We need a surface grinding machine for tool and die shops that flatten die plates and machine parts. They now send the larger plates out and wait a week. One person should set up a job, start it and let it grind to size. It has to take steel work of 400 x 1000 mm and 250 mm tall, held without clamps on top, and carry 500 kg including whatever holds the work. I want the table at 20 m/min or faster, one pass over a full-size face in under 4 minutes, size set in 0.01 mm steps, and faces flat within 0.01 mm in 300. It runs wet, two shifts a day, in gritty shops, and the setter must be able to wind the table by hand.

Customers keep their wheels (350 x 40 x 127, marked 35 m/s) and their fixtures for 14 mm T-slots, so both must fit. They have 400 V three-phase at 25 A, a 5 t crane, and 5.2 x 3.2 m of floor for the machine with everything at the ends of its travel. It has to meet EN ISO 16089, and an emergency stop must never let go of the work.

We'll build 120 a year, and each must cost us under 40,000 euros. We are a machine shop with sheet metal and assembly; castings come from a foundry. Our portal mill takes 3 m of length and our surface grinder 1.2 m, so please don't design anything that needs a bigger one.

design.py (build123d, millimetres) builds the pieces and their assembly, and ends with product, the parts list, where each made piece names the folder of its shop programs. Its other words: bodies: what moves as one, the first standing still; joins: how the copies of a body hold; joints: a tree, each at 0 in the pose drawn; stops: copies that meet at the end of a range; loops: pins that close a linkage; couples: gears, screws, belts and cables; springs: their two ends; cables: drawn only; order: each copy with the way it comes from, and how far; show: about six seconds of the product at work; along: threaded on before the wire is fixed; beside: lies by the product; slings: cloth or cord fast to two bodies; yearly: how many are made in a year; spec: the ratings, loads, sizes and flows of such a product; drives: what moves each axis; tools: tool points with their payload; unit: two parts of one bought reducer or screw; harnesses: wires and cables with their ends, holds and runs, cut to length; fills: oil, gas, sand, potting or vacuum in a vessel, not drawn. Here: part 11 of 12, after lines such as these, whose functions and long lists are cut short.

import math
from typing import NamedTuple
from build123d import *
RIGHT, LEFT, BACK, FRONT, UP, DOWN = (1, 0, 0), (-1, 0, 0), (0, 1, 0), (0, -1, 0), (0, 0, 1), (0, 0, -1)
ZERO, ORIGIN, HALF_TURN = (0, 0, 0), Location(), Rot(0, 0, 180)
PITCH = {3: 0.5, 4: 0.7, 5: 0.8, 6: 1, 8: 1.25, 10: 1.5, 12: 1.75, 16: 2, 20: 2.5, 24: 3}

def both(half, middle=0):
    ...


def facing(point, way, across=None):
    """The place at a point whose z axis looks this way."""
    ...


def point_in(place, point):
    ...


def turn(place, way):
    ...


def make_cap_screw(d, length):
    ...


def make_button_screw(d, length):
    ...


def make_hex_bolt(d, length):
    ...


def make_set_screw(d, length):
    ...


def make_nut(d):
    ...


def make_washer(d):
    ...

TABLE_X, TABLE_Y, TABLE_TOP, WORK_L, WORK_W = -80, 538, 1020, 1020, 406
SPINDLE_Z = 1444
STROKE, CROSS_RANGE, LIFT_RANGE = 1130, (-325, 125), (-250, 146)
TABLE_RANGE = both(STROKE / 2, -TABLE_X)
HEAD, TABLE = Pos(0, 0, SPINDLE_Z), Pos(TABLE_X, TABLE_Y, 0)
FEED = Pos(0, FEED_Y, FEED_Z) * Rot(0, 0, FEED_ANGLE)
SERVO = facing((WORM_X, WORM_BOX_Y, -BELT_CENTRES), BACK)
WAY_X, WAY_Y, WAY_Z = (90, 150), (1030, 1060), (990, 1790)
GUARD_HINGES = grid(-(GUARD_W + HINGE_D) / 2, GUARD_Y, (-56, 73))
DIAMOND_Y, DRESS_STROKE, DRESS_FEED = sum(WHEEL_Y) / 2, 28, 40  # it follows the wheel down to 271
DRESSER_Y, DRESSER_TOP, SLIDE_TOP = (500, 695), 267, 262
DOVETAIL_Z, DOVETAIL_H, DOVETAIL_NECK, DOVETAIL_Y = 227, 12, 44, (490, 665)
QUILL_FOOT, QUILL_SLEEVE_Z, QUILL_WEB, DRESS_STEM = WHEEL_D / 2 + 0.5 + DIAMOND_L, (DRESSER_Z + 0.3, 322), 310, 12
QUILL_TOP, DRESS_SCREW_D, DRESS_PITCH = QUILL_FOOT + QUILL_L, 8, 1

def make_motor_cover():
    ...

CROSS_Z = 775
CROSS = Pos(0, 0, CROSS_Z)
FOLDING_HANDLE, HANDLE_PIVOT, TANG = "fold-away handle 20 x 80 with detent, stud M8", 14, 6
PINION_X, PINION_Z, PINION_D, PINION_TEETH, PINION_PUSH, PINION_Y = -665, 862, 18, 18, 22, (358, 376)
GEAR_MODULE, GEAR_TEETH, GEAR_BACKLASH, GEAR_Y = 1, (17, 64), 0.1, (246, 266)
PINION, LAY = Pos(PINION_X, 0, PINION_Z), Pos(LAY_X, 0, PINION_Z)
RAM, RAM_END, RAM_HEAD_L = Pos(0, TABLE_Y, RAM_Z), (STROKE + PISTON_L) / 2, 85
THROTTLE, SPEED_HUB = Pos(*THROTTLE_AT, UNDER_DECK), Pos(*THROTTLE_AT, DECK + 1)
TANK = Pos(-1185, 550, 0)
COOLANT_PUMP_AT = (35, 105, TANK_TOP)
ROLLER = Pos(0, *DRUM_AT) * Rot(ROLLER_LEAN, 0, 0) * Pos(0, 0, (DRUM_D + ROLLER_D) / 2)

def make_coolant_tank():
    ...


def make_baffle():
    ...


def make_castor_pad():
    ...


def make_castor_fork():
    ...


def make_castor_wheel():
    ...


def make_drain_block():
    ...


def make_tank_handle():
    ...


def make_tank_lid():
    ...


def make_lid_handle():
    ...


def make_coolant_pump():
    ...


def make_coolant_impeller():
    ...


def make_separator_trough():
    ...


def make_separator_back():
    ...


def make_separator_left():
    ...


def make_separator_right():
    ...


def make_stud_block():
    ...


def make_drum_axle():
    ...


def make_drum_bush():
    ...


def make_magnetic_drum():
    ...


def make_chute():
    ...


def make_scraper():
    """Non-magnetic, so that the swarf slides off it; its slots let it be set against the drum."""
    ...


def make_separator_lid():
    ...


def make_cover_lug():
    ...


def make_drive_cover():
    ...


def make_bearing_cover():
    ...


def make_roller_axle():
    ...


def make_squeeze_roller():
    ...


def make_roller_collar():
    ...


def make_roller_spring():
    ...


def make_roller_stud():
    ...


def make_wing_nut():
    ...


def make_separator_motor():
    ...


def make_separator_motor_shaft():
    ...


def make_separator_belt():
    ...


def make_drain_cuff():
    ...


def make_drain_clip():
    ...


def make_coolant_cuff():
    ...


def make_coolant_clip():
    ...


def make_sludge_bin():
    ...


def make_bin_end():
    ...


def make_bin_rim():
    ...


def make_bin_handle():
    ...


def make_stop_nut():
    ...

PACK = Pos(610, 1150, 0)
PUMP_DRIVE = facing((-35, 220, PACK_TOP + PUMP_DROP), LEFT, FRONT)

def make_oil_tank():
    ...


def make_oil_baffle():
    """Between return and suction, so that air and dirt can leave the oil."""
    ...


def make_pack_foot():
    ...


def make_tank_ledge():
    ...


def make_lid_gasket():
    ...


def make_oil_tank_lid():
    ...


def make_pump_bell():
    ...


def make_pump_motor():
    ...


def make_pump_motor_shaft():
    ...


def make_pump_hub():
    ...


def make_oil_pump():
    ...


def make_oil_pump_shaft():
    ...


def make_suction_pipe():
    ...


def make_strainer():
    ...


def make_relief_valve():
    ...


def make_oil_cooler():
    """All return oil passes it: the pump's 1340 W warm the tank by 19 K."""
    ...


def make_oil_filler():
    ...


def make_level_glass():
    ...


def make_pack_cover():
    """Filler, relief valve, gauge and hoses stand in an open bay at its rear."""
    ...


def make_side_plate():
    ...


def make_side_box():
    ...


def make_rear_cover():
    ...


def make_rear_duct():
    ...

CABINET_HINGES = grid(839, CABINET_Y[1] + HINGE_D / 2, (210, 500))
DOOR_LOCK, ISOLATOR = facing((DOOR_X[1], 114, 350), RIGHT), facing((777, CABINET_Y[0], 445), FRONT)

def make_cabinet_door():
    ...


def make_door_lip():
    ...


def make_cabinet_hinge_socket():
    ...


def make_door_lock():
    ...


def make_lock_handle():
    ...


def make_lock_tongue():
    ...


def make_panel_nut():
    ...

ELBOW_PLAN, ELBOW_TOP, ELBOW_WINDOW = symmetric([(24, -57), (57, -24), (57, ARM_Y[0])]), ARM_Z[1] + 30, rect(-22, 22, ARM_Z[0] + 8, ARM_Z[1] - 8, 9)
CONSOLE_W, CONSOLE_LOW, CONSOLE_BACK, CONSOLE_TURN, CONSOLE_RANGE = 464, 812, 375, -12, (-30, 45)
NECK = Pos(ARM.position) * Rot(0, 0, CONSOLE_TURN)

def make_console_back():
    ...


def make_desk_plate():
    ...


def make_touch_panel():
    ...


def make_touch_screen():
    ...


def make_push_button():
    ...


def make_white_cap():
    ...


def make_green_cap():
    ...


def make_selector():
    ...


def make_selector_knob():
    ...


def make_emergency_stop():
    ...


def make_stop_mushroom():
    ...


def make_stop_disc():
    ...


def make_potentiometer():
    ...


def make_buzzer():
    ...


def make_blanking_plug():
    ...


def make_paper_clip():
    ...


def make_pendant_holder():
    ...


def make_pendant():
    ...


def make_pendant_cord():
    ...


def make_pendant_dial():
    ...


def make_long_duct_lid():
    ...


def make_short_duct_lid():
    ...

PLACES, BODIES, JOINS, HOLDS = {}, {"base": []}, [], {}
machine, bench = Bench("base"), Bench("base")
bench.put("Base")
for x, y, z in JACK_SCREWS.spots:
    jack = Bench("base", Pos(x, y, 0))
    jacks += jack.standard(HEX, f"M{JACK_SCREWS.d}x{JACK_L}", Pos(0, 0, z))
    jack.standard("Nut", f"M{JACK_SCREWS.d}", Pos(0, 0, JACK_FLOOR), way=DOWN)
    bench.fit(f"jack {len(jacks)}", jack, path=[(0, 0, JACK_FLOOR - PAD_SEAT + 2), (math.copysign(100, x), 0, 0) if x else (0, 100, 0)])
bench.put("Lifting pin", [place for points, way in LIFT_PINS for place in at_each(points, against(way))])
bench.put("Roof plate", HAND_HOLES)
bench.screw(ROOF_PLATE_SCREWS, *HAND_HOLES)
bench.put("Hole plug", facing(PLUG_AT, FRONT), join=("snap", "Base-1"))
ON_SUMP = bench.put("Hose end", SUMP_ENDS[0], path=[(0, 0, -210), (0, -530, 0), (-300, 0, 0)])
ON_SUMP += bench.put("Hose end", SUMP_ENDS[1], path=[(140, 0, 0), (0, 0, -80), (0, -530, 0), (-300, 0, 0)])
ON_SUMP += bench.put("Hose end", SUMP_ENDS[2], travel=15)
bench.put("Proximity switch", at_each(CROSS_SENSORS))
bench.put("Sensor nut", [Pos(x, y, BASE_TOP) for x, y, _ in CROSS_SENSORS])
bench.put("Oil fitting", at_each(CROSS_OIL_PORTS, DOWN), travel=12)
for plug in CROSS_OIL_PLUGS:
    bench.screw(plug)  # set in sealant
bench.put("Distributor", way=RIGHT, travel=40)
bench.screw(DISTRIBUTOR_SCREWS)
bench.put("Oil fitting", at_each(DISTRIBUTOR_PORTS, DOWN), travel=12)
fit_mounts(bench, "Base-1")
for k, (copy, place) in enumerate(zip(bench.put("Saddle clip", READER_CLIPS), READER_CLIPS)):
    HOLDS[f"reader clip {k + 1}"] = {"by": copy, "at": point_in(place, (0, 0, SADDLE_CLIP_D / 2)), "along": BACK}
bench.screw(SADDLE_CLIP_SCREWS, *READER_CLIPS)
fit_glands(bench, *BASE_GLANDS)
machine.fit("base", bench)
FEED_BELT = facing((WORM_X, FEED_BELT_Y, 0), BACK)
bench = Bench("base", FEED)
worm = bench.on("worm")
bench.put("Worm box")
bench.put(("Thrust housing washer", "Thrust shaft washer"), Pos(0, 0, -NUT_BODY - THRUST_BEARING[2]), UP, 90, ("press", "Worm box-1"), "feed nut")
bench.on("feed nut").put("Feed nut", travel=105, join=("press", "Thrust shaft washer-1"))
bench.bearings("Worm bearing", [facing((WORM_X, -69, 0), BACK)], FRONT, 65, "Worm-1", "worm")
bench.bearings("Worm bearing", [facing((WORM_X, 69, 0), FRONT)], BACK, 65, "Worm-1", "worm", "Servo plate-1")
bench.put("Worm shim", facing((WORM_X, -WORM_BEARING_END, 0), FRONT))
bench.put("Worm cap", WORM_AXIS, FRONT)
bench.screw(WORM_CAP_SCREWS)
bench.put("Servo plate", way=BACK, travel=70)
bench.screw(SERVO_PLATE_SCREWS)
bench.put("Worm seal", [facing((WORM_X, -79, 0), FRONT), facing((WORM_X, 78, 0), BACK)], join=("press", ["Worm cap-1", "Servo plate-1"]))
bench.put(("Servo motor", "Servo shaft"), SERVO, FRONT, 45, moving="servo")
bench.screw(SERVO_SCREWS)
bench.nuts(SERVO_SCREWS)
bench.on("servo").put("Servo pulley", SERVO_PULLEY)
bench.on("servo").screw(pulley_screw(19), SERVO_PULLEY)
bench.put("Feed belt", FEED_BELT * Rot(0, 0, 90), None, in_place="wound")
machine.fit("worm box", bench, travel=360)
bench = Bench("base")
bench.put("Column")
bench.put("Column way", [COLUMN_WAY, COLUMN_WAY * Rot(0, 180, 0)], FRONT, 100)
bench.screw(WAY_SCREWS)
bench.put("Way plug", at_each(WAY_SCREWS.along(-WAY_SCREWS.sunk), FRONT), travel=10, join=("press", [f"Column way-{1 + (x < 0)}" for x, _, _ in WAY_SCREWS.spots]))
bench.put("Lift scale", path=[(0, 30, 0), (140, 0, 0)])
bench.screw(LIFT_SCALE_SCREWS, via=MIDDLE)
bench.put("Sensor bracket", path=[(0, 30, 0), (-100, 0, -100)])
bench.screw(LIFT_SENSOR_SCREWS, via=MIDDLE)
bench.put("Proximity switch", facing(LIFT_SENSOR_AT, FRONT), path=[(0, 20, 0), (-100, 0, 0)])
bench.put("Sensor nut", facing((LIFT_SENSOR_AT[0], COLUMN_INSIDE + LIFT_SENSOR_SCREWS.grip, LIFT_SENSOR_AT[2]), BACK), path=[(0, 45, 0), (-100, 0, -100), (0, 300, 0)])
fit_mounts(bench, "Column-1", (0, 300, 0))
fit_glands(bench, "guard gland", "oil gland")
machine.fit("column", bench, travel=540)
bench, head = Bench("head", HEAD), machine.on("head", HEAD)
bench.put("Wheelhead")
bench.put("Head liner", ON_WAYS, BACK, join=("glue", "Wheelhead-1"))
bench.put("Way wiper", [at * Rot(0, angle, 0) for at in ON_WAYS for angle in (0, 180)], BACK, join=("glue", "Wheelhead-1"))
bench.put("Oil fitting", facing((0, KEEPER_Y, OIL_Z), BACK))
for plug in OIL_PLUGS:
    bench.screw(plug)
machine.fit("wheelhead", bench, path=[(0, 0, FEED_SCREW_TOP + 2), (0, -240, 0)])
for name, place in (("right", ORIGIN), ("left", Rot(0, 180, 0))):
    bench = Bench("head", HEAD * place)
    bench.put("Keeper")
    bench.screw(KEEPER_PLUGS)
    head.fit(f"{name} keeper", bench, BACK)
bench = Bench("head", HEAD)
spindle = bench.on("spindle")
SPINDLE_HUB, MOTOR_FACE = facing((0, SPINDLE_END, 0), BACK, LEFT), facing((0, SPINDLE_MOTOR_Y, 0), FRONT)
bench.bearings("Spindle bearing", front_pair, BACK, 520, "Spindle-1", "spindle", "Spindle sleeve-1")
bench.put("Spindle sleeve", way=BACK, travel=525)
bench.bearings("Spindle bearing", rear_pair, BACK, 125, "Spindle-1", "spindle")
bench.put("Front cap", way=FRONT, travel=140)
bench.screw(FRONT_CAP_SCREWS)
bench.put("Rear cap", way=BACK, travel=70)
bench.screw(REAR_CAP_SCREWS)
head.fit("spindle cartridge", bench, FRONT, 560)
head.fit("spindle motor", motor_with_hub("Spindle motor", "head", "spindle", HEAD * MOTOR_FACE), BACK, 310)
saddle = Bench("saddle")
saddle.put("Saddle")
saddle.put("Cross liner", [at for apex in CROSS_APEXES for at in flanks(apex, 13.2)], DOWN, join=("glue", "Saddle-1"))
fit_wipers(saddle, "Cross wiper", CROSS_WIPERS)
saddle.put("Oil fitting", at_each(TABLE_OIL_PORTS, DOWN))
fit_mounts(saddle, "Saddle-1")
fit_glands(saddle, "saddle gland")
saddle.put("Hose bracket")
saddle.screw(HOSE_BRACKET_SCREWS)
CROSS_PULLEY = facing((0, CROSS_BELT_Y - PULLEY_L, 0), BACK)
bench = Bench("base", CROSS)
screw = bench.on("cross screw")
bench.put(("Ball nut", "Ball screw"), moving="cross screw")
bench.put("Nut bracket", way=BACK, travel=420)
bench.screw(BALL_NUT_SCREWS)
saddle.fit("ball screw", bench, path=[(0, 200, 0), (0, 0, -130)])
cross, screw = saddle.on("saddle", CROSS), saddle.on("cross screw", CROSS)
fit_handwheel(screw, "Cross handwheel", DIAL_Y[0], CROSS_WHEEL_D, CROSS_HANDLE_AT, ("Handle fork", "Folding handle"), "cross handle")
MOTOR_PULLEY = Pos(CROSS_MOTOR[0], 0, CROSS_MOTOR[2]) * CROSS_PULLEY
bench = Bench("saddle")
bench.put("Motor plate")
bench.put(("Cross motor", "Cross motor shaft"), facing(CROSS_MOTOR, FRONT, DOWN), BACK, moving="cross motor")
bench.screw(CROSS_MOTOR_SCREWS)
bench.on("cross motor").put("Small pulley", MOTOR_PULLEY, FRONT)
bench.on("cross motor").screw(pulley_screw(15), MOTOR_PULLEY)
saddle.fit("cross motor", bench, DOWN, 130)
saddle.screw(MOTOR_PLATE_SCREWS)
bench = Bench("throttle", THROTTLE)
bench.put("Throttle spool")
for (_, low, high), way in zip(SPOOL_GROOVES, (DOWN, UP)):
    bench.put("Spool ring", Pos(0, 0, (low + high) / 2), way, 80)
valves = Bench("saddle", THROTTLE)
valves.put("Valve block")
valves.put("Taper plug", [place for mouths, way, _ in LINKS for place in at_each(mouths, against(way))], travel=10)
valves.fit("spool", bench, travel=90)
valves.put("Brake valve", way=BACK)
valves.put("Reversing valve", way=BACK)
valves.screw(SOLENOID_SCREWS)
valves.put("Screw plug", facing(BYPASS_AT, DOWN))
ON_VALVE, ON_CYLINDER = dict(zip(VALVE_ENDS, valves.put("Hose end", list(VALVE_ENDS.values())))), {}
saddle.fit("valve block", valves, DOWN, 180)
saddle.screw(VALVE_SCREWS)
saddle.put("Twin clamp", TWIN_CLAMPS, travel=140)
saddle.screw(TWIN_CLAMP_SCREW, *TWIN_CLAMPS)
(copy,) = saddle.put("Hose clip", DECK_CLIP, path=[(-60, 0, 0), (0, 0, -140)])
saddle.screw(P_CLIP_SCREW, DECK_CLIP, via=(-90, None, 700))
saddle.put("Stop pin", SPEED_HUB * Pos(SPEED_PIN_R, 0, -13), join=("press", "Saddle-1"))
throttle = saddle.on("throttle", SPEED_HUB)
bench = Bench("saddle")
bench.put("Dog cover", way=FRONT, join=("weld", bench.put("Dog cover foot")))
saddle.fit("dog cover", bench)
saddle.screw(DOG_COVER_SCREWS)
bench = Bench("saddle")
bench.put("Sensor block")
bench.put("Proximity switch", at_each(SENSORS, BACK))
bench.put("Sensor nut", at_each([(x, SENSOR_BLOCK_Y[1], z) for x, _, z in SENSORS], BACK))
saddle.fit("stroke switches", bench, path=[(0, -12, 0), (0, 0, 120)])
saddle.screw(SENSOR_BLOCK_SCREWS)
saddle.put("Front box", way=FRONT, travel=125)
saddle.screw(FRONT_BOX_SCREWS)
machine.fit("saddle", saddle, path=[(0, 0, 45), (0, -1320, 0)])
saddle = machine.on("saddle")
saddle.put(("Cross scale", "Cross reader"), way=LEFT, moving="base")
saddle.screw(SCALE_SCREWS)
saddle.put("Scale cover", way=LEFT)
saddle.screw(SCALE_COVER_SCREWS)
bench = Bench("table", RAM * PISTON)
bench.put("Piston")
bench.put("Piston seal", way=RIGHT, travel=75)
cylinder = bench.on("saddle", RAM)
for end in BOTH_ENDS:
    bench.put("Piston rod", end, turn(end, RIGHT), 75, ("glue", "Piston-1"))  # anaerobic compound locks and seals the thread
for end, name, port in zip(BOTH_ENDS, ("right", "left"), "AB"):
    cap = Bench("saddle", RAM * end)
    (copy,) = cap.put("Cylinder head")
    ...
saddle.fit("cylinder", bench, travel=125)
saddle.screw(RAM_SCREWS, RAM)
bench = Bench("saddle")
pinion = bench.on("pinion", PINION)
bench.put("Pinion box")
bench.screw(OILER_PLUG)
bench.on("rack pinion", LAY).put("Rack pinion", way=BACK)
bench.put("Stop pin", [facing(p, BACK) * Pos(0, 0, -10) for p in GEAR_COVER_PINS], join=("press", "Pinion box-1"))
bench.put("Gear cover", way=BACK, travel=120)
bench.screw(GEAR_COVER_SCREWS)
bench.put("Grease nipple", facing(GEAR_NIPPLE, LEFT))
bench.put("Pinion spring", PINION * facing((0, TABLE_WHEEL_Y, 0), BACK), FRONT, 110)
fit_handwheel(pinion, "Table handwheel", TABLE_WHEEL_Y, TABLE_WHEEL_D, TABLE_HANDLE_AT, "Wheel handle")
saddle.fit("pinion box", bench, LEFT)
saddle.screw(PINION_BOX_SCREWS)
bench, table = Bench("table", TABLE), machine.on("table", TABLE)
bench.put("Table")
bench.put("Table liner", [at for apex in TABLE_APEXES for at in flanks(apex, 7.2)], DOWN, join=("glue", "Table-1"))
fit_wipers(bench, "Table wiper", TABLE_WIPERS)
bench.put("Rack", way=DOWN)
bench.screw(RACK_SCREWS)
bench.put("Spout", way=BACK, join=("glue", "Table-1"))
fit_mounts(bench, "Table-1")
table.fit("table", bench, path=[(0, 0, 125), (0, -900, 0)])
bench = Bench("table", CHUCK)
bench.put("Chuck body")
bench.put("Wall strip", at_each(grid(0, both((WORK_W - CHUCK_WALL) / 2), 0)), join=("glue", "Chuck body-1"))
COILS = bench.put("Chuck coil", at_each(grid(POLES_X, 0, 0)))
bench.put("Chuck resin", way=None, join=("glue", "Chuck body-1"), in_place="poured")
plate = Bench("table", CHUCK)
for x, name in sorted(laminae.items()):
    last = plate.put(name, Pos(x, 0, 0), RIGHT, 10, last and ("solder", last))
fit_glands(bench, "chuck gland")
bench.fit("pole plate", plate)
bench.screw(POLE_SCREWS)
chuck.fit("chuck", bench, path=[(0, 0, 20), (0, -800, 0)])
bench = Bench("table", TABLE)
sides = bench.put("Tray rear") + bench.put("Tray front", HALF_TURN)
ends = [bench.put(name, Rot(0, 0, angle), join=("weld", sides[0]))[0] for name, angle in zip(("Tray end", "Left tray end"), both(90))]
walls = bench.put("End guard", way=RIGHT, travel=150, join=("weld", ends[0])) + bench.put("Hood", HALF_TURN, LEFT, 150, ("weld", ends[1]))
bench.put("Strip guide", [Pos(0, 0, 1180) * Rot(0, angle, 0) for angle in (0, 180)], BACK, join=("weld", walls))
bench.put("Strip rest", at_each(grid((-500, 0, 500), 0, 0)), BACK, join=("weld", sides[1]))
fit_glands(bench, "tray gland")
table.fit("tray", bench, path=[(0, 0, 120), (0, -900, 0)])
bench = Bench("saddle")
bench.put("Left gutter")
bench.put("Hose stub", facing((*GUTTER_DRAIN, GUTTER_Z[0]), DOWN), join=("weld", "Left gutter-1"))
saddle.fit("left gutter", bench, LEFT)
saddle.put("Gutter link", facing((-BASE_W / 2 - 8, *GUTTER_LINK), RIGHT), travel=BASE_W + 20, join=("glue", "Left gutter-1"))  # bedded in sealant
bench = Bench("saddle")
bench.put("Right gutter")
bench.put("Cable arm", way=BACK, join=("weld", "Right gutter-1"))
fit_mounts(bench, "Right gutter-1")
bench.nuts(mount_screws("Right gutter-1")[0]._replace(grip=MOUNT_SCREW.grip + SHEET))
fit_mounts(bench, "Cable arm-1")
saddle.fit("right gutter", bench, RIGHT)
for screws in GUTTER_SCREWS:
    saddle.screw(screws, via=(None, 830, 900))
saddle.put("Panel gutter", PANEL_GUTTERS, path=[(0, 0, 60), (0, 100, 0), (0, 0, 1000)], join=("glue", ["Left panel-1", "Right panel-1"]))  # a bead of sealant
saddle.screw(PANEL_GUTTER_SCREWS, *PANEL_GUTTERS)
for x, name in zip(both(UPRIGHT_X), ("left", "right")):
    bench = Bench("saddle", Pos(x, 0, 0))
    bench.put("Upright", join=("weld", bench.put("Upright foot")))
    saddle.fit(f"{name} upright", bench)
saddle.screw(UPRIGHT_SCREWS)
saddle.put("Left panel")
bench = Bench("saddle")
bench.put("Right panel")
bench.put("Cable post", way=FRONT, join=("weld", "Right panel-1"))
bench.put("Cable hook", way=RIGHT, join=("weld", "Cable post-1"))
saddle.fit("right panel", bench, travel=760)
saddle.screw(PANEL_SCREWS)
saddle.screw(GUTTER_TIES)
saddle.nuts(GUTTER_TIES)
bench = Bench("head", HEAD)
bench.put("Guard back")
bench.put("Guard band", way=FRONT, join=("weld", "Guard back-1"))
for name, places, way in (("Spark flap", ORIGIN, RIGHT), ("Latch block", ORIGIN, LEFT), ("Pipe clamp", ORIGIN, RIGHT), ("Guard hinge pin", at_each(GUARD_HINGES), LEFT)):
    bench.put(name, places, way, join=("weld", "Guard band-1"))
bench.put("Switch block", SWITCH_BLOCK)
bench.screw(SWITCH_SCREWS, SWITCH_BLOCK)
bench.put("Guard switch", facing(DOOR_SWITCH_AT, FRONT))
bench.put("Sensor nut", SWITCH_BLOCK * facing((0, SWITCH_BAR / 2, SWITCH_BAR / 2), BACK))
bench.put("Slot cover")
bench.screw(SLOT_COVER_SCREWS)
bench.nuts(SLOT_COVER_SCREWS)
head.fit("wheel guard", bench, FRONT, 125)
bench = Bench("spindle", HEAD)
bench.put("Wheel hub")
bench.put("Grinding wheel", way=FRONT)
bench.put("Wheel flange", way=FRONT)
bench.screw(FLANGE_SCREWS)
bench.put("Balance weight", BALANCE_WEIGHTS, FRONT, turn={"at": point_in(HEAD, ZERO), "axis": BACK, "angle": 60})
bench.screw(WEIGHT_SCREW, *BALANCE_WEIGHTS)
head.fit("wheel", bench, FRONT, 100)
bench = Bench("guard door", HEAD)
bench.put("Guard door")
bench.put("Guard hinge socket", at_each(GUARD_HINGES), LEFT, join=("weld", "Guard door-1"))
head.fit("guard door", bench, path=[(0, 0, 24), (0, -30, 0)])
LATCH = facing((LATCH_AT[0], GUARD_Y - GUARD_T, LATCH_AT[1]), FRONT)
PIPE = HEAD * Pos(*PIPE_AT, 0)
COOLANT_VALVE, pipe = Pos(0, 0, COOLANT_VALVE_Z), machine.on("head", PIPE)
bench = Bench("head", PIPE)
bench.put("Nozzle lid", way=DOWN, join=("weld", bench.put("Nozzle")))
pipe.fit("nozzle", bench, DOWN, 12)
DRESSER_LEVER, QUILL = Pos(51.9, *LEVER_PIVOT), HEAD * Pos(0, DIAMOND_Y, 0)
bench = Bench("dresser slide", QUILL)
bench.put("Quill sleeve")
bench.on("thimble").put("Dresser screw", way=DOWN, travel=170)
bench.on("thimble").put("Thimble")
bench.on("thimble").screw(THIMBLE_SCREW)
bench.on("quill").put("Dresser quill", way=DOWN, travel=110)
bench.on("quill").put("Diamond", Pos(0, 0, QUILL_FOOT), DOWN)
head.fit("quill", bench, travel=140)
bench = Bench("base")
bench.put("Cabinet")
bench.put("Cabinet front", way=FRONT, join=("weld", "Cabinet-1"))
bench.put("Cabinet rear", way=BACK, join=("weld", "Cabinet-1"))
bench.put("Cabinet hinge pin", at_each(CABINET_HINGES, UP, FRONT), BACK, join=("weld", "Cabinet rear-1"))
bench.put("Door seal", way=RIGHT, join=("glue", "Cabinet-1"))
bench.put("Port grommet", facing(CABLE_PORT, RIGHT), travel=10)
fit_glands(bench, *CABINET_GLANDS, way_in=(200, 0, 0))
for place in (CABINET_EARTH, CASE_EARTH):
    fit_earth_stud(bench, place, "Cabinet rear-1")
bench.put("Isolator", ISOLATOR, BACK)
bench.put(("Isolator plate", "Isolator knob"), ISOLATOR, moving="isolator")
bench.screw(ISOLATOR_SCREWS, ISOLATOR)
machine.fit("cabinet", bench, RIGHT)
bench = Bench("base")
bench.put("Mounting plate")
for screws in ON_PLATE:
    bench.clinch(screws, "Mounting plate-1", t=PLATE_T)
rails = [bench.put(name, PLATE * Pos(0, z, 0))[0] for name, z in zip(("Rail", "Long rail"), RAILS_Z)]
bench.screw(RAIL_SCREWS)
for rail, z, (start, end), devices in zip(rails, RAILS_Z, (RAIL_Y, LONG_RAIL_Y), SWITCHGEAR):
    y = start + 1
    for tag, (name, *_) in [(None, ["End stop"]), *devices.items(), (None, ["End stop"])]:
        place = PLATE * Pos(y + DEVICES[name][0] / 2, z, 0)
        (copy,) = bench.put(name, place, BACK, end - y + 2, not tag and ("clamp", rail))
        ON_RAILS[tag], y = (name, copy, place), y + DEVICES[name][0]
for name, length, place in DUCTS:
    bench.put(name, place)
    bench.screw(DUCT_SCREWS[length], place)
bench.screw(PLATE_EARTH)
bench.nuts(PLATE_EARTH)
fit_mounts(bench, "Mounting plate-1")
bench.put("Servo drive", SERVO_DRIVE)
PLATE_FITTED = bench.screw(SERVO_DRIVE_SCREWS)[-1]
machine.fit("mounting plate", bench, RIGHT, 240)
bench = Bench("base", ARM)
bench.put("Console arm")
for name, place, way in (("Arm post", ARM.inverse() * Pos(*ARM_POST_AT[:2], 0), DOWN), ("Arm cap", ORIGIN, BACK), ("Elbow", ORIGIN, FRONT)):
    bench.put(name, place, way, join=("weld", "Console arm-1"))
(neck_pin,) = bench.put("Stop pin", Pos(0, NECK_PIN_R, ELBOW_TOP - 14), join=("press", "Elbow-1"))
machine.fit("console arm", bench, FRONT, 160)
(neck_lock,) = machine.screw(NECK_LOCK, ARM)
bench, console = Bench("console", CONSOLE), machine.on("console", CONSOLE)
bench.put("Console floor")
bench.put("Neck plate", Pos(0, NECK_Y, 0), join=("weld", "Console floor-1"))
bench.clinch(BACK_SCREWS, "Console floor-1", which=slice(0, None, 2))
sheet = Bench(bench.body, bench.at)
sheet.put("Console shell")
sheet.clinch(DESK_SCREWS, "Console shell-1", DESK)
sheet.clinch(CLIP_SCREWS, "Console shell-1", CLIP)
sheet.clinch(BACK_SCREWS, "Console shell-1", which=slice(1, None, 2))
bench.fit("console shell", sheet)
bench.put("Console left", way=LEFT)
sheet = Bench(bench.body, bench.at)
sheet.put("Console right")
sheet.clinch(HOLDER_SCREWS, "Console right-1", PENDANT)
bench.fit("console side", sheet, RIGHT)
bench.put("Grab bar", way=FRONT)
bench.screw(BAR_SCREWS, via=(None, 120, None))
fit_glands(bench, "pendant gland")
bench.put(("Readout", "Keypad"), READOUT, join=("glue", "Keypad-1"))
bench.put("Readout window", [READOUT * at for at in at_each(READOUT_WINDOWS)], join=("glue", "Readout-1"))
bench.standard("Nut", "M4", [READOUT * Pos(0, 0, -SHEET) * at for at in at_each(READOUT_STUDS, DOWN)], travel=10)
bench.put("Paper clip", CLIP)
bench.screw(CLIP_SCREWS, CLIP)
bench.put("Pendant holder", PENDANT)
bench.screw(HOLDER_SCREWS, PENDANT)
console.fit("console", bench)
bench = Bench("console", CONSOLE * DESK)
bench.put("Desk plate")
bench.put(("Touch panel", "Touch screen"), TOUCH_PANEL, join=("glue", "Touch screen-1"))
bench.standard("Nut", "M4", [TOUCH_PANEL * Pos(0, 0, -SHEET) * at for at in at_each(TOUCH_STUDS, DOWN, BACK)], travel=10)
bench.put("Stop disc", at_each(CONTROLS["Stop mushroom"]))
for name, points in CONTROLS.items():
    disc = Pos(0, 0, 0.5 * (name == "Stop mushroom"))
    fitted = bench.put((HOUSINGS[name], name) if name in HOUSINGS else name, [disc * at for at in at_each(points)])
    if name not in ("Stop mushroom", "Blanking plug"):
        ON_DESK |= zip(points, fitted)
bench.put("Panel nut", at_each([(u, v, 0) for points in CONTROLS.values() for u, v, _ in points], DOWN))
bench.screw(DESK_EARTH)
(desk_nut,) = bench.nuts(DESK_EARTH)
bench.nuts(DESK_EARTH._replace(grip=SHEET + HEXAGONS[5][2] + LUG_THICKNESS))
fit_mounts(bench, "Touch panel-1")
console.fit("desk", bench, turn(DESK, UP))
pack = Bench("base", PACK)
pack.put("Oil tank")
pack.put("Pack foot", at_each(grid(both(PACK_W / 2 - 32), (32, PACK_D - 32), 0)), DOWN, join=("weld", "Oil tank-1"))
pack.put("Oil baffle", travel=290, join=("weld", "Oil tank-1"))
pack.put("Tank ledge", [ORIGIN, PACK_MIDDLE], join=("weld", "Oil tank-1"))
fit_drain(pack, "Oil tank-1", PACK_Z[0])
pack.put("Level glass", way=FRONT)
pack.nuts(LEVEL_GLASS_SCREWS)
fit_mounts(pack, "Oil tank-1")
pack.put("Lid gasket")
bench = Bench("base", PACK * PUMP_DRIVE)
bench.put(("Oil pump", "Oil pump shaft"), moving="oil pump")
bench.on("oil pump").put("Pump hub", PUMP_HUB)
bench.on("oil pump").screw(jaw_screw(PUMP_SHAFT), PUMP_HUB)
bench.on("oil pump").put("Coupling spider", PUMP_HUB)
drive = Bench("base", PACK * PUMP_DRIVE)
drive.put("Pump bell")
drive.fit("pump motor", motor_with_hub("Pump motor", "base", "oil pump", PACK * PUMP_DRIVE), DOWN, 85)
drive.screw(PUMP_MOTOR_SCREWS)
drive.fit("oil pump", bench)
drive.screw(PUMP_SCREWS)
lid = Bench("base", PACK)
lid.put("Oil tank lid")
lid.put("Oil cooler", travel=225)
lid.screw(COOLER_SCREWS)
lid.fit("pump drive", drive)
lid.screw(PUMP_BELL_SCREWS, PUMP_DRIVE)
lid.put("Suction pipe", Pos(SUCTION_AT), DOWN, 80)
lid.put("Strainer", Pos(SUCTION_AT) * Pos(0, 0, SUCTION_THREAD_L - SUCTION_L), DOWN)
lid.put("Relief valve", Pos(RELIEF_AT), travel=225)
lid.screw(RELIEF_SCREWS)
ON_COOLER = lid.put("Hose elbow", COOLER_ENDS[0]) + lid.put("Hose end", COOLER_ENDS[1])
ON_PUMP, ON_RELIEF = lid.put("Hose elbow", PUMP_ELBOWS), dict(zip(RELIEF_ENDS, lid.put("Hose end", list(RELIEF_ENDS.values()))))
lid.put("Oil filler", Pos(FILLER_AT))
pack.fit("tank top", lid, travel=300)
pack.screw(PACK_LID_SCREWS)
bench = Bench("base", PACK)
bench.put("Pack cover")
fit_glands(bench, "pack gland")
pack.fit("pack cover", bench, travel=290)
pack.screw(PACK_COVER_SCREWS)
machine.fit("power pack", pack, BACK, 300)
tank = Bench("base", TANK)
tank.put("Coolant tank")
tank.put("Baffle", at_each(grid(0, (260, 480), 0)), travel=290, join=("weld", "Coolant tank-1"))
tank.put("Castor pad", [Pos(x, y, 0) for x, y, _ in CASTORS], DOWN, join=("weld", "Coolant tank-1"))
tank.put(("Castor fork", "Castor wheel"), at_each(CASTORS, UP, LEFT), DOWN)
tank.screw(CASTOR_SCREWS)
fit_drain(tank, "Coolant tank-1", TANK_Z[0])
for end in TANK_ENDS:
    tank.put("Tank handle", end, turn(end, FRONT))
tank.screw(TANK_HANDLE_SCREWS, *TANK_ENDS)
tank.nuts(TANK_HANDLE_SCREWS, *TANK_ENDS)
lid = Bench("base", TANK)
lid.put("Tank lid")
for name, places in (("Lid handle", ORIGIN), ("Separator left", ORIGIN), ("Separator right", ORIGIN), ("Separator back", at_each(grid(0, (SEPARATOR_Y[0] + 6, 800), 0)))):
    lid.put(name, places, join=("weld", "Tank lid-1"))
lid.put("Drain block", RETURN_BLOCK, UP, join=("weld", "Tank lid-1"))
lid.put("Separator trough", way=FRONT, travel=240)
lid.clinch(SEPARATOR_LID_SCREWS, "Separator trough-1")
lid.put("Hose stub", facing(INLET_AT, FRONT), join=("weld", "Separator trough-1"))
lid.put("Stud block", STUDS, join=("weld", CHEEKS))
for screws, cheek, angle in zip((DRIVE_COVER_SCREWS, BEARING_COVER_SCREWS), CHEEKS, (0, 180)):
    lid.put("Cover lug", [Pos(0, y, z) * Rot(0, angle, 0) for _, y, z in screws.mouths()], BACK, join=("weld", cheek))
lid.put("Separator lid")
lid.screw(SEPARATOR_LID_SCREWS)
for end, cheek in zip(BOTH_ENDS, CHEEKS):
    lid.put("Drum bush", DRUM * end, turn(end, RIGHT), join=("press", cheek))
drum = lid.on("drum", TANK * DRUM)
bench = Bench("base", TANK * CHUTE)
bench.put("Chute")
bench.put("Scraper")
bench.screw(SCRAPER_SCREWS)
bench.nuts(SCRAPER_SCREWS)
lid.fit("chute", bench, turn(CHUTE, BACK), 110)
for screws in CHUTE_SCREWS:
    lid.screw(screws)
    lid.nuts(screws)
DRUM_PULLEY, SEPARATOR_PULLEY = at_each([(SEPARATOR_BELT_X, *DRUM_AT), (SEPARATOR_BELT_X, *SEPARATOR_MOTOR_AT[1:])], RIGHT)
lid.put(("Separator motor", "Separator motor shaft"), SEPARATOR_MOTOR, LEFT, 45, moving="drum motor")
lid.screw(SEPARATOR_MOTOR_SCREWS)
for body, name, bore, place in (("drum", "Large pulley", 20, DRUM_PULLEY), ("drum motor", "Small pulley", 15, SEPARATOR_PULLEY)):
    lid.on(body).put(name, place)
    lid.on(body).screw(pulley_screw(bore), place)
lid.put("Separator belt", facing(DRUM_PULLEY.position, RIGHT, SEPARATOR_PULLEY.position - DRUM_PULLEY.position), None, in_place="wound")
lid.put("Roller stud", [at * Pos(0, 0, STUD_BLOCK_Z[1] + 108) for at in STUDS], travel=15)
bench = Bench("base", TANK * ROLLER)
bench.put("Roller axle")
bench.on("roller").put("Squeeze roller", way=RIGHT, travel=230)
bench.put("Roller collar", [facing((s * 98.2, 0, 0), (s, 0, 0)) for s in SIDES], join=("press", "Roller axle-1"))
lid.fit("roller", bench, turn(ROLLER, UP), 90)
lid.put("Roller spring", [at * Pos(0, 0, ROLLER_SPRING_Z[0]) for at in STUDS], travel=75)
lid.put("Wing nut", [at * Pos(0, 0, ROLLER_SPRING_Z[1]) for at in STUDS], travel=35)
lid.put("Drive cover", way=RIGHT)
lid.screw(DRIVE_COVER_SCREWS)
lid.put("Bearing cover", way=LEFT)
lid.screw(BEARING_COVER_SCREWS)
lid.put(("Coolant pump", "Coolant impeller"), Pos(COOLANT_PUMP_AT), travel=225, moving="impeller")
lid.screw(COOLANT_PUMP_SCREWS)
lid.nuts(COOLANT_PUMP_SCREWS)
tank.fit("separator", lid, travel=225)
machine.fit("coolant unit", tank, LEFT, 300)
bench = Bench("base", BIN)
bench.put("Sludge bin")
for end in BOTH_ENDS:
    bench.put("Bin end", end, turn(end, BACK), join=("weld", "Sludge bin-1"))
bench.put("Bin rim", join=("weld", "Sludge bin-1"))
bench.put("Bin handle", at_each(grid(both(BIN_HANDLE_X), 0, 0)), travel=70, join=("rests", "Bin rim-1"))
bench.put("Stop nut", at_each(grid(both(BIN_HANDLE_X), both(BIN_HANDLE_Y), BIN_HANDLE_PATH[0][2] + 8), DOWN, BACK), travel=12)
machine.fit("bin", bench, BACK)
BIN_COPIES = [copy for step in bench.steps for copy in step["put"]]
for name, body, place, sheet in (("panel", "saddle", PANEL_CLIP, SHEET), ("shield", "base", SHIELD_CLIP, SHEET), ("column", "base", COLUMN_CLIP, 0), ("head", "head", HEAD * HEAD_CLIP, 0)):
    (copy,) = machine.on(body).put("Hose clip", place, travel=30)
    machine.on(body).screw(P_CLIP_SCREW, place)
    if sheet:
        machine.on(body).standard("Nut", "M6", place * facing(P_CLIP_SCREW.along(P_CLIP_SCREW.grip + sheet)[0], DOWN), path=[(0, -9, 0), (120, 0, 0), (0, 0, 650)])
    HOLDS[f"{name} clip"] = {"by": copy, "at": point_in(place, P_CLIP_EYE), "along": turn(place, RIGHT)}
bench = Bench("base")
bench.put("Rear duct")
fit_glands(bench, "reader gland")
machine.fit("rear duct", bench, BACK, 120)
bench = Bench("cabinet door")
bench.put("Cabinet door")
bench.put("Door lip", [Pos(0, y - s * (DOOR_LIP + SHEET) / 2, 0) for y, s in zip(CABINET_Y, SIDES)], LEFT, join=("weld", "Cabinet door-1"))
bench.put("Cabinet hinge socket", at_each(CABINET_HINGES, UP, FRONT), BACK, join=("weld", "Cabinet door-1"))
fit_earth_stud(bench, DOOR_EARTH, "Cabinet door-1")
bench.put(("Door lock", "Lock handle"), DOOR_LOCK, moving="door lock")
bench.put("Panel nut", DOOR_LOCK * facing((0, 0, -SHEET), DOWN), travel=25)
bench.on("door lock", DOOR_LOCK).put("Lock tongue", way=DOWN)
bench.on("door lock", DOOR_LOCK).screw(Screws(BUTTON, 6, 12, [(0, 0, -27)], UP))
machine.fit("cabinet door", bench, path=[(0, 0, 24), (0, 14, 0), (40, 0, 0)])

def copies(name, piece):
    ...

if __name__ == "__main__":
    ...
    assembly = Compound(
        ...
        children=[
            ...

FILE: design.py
            *copies("Paper clip", make_paper_clip()),  # Paper clip
            *copies("Pendant holder", make_pendant_holder()),  # Pendant holder
            *copies("Pendant", make_pendant()),  # Pendant
            *copies("Pendant dial", make_pendant_dial()),  # Pendant dial
            *copies("Pendant cord", make_pendant_cord()),  # Pendant cord
            *copies("Desk plate", make_desk_plate()),  # Desk plate
            *copies("Touch panel", make_touch_panel()),  # Touch panel
            *copies("Touch screen", make_touch_screen()),  # Touch screen
            *copies("Stop disc", make_stop_disc()),  # Stop disc
            *copies("Push button", make_push_button()),  # Push button
            *copies("White cap", make_white_cap()),  # White cap
            *copies("Green cap", make_green_cap()),  # Green cap
            *copies("Selector", make_selector()),  # Selector
            *copies("Selector knob", make_selector_knob()),  # Selector knob
            *copies("Emergency stop", make_emergency_stop()),  # Emergency stop
            *copies("Stop mushroom", make_stop_mushroom()),  # Stop mushroom
            *copies("Potentiometer", make_potentiometer()),  # Potentiometer
            *copies("Buzzer", make_buzzer()),  # Buzzer
            *copies("Blanking plug", make_blanking_plug()),  # Blanking plug
            *copies("Panel nut", make_panel_nut()),  # Panel nut
            *copies("Oil tank", make_oil_tank()),  # Oil tank
            *copies("Pack foot", make_pack_foot()),  # Pack foot
            *copies("Oil baffle", make_oil_baffle()),  # Oil baffle
            *copies("Tank ledge", make_tank_ledge()),  # Tank ledge
            *copies("Drain block", make_drain_block()),  # Drain block
            *copies("Level glass", make_level_glass()),  # Level glass
            *copies("Lid gasket", make_lid_gasket()),  # Lid gasket
            *copies("Oil pump", make_oil_pump()),  # Oil pump
            *copies("Oil pump shaft", make_oil_pump_shaft()),  # Oil pump shaft
            *copies("Pump hub", make_pump_hub()),  # Pump hub
            *copies("Pump bell", make_pump_bell()),  # Pump bell
            *copies("Pump motor", make_pump_motor()),  # Pump motor
            *copies("Pump motor shaft", make_pump_motor_shaft()),  # Pump motor shaft
            *copies("Oil tank lid", make_oil_tank_lid()),  # Oil tank lid
            *copies("Oil cooler", make_oil_cooler()),  # Oil cooler
            *copies("Suction pipe", make_suction_pipe()),  # Suction pipe
            *copies("Strainer", make_strainer()),  # Strainer
            *copies("Relief valve", make_relief_valve()),  # Relief valve
            *copies("Oil filler", make_oil_filler()),  # Oil filler
            *copies("Pack cover", make_pack_cover()),  # Pack cover
            *copies("Coolant tank", make_coolant_tank()),  # Coolant tank
            *copies("Baffle", make_baffle()),  # Baffle
            *copies("Castor pad", make_castor_pad()),  # Castor pad
            *copies("Castor fork", make_castor_fork()),  # Castor fork
            *copies("Castor wheel", make_castor_wheel()),  # Castor wheel
            *copies("Tank handle", make_tank_handle()),  # Tank handle
            *copies("Tank lid", make_tank_lid()),  # Tank lid
            *copies("Lid handle", make_lid_handle()),  # Lid handle
            *copies("Separator left", make_separator_left()),  # Separator left
            *copies("Separator right", make_separator_right()),  # Separator right
            *copies("Separator back", make_separator_back()),  # Separator back
            *copies("Separator trough", make_separator_trough()),  # Separator trough
            *copies("Stud block", make_stud_block()),  # Stud block
            *copies("Cover lug", make_cover_lug()),  # Cover lug
            *copies("Separator lid", make_separator_lid()),  # Separator lid
            *copies("Drum bush", make_drum_bush()),  # Drum bush
            *copies("Magnetic drum", make_magnetic_drum()),  # Magnetic drum
            *copies("Drum axle", make_drum_axle()),  # Drum axle
            *copies("Chute", make_chute()),  # Chute
            *copies("Scraper", make_scraper()),  # Scraper
            *copies("Separator motor", make_separator_motor()),  # Separator motor
            *copies("Separator motor shaft", make_separator_motor_shaft()),  # Separator motor shaft
            *copies("Separator belt", make_separator_belt()),  # Separator belt
            *copies("Roller stud", make_roller_stud()),  # Roller stud
            *copies("Roller axle", make_roller_axle()),  # Roller axle
            *copies("Squeeze roller", make_squeeze_roller()),  # Squeeze roller
            *copies("Roller collar", make_roller_collar()),  # Roller collar
            *copies("Roller spring", make_roller_spring()),  # Roller spring
            *copies("Wing nut", make_wing_nut()),  # Wing nut
            *copies("Drive cover", make_drive_cover()),  # Drive cover
            *copies("Bearing cover", make_bearing_cover()),  # Bearing cover
            *copies("Coolant pump", make_coolant_pump()),  # Coolant pump
            *copies("Coolant impeller", make_coolant_impeller()),  # Coolant impeller
            *copies("Sludge bin", make_sludge_bin()),  # Sludge bin
            *copies("Bin end", make_bin_end()),  # Bin end
            *copies("Bin rim", make_bin_rim()),  # Bin rim
            *copies("Bin handle", make_bin_handle()),  # Bin handle
            *copies("Stop nut", make_stop_nut()),  # Stop nut
            *copies("Drain cuff", make_drain_cuff()),  # Drain cuff
            *copies("Drain clip", make_drain_clip()),  # Drain clip
            *copies("Coolant cuff", make_coolant_cuff()),  # Coolant cuff
            *copies("Coolant clip", make_coolant_clip()),  # Coolant clip
            *copies("Side plate", make_side_plate()),  # Side plate
            *copies("Side box", make_side_box()),  # Side box
            *copies("Rear cover", make_rear_cover()),  # Rear cover
            *copies("Motor cover", make_motor_cover()),  # Motor cover
            *copies("Rear duct", make_rear_duct()),  # Rear duct
            *copies("Long duct lid", make_long_duct_lid()),  # Long duct lid
            *copies("Short duct lid", make_short_duct_lid()),  # Short duct lid
            *copies("Console back", make_console_back()),  # Console back
            *copies("Cabinet door", make_cabinet_door()),  # Cabinet door
            *copies("Door lip", make_door_lip()),  # Door lip
            *copies("Cabinet hinge socket", make_cabinet_hinge_socket()),  # Cabinet hinge socket
            *copies("Door lock", make_door_lock()),  # Door lock
            *copies("Lock handle", make_lock_handle()),  # Lock handle
            *copies("Lock tongue", make_lock_tongue()),  # Lock tongue
            *copies("Button screw M4x8", make_button_screw(4, 8)),  # Button screw M4x8
            *copies("Button screw M5x10", make_button_screw(5, 10)),  # Button screw M5x10
            *copies("Button screw M5x16", make_button_screw(5, 16)),  # Button screw M5x16
            *copies("Button screw M6x12", make_button_screw(6, 12)),  # Button screw M6x12
            *copies("Button screw M8x12", make_button_screw(8, 12)),  # Button screw M8x12
            *copies("Cap screw M4x30", make_cap_screw(4, 30)),  # Cap screw M4x30
            *copies("Cap screw M5x90", make_cap_screw(5, 90)),  # Cap screw M5x90
            *copies("Cap screw M6x16", make_cap_screw(6, 16)),  # Cap screw M6x16
            *copies("Cap screw M6x25", make_cap_screw(6, 25)),  # Cap screw M6x25
            *copies("Cap screw M6x35", make_cap_screw(6, 35)),  # Cap screw M6x35
            *copies("Cap screw M8x25", make_cap_screw(8, 25)),  # Cap screw M8x25
            *copies("Cap screw M8x80", make_cap_screw(8, 80)),  # Cap screw M8x80
            *copies("Cap screw M10x40", make_cap_screw(10, 40)),  # Cap screw M10x40
            *copies("Cap screw M10x90", make_cap_screw(10, 90)),  # Cap screw M10x90
            *copies("Cap screw M12x30", make_cap_screw(12, 30)),  # Cap screw M12x30
            *copies("Cap screw M12x55", make_cap_screw(12, 55)),  # Cap screw M12x55
            *copies("Cap screw M16x70", make_cap_screw(16, 70)),  # Cap screw M16x70
            *copies("Hex bolt M6x10", make_hex_bolt(6, 10)),  # Hex bolt M6x10
            *copies("Hex bolt M8x45", make_hex_bolt(8, 45)),  # Hex bolt M8x45
            *copies("Hex bolt M20x80", make_hex_bolt(20, 80)),  # Hex bolt M20x80
            *copies("Nut M4", make_nut(4)),  # Nut M4
            *copies("Nut M5", make_nut(5)),  # Nut M5
            *copies("Nut M6", make_nut(6)),  # Nut M6
            *copies("Nut M10", make_nut(10)),  # Nut M10
            *copies("Nut M20", make_nut(20)),  # Nut M20
            *copies("Set screw M6x8", make_set_screw(6, 8)),  # Set screw M6x8
            *copies("Set screw M8x16", make_set_screw(8, 16)),  # Set screw M8x16
            *copies("Washer M12", make_washer(12)),  # Washer M12
        ]
    )


def hinge(name, on, moves, place, limits=None, **more):
    """About the z axis of a place."""
    return {"name": name, "type": "hinge", "on": on, "moves": moves, "at": point_in(place, ZERO), "axis": turn(place, UP), **({"range": limits} if limits else {}), **more}


def sliding(*sizes, **more):
    return hinge(*sizes) | {"type": "slide"} | more


def stop(joint, at, *between):
    return {"joint": joint, "at": at, "between": between}


JOINTS = [
    sliding("lift", "base", "head", Pos(0, WAY_Y[0], SPINDLE_Z), LIFT_RANGE),
    hinge("feed nut", "base", "feed nut", FEED),
    hinge("worm", "base", "worm", FEED * FEED_BELT),
    hinge("servo", "base", "servo", FEED * SERVO),
    hinge("spindle", "head", "spindle", HEAD * SPINDLE_HUB),
    sliding("cross", "base", "saddle", facing((0, TABLE_Y, CROSS_Z), BACK), CROSS_RANGE),
    hinge("cross screw", "saddle", "cross screw", CROSS * CROSS_PULLEY),

    hinge("cross handle", "cross screw", "cross handle", PLACES["Handle fork"][0] * facing((0, 0, HANDLE_PIVOT), BACK), (0, 90), holds_by=("Handle fork-1", "Folding handle-1")),
    hinge("cross motor", "saddle", "cross motor", MOTOR_PULLEY),
    sliding("table", "saddle", "table", RAM * facing(ZERO, RIGHT), TABLE_RANGE),
    hinge("table handwheel", "saddle", "pinion", PINION * facing(ZERO, BACK), {"slide": (0, PINION_PUSH), "turn": (0, 360)}, type="turn-slide"),  # it turns without end, and pushed in moves the table 30 a turn
    hinge("rack pinion", "saddle", "rack pinion", LAY * facing((0, GEAR_Y[1], 0), BACK)),
    hinge("speed lever", "saddle", "throttle", SPEED_HUB, (-90, 0), holds_by=("Spool ring-1", "Valve block-1")),
    hinge("coolant tap", "head", "coolant tap", PIPE * COOLANT_VALVE * facing((0, 0, 32), FRONT), holds_by=("Coolant valve-1", "Coolant valve handle-1")),  # a quarter turn, between stops inside the valve
    hinge("guard latch", "head", "latch knob", HEAD * LATCH, (0, 360 * 21 / PITCH[8]), type="screw", pitch=PITCH[8], comes_out=True),
    hinge("guard door", "head", "guard door", HEAD * facing(GUARD_HINGES[0], DOWN), (0, 120), after={"guard latch": 360 * 21 / PITCH[8]}, lifts_off=True),
    sliding("dresser", "head", "dresser slide", HEAD * facing((0, DIAMOND_Y, DOVETAIL_Z), BACK), both(DRESS_STROKE)),
    hinge("dresser lever", "head", "dresser lever", HEAD * DRESSER_LEVER * facing(ZERO, RIGHT)),
    hinge("dresser feed", "dresser slide", "thimble", QUILL * Pos(0, 0, QUILL_WEB), (0, 360 * DRESS_FEED / DRESS_PITCH)),
    sliding("dresser quill", "dresser slide", "quill", QUILL * facing((0, 0, SLIDE_TOP), DOWN), (0, DRESS_FEED), holds_by=("Quill lock-1", "Dresser quill-1")),
    hinge("console", "base", "console", NECK * Pos(0, 0, ELBOW_TOP), CONSOLE_RANGE, holds_by=(neck_lock, "Neck-1")),
    hinge("cabinet door", "base", "cabinet door", Pos(CABINET_HINGES[0]), (0, 110), after={"door lock": 90}, lifts_off=True),
    hinge("door lock", "cabinet door", "door lock", DOOR_LOCK, holds_by=("Door lock-1", "Lock handle-1")),  # a quarter turn, between stops inside the lock
    hinge("isolator", "base", "isolator", ISOLATOR, (-90, 0), holds_by=("Isolator plate-1", "Isolator knob-1")),
    hinge("oil pump", "base", "oil pump", PACK * PUMP_DRIVE),
    hinge("coolant pump", "base", "impeller", TANK * Pos(COOLANT_PUMP_AT)),
    hinge("drum", "base", "drum", TANK * DRUM_PULLEY),
    hinge("drum motor", "base", "drum motor", TANK * SEPARATOR_PULLEY),
    hinge("roller", "base", "roller", TANK * ROLLER * facing(ZERO, RIGHT)),
]

product = {
    "name": "Saddle-type hydraulic surface grinder 406 x 1020",
    "yearly": 120,
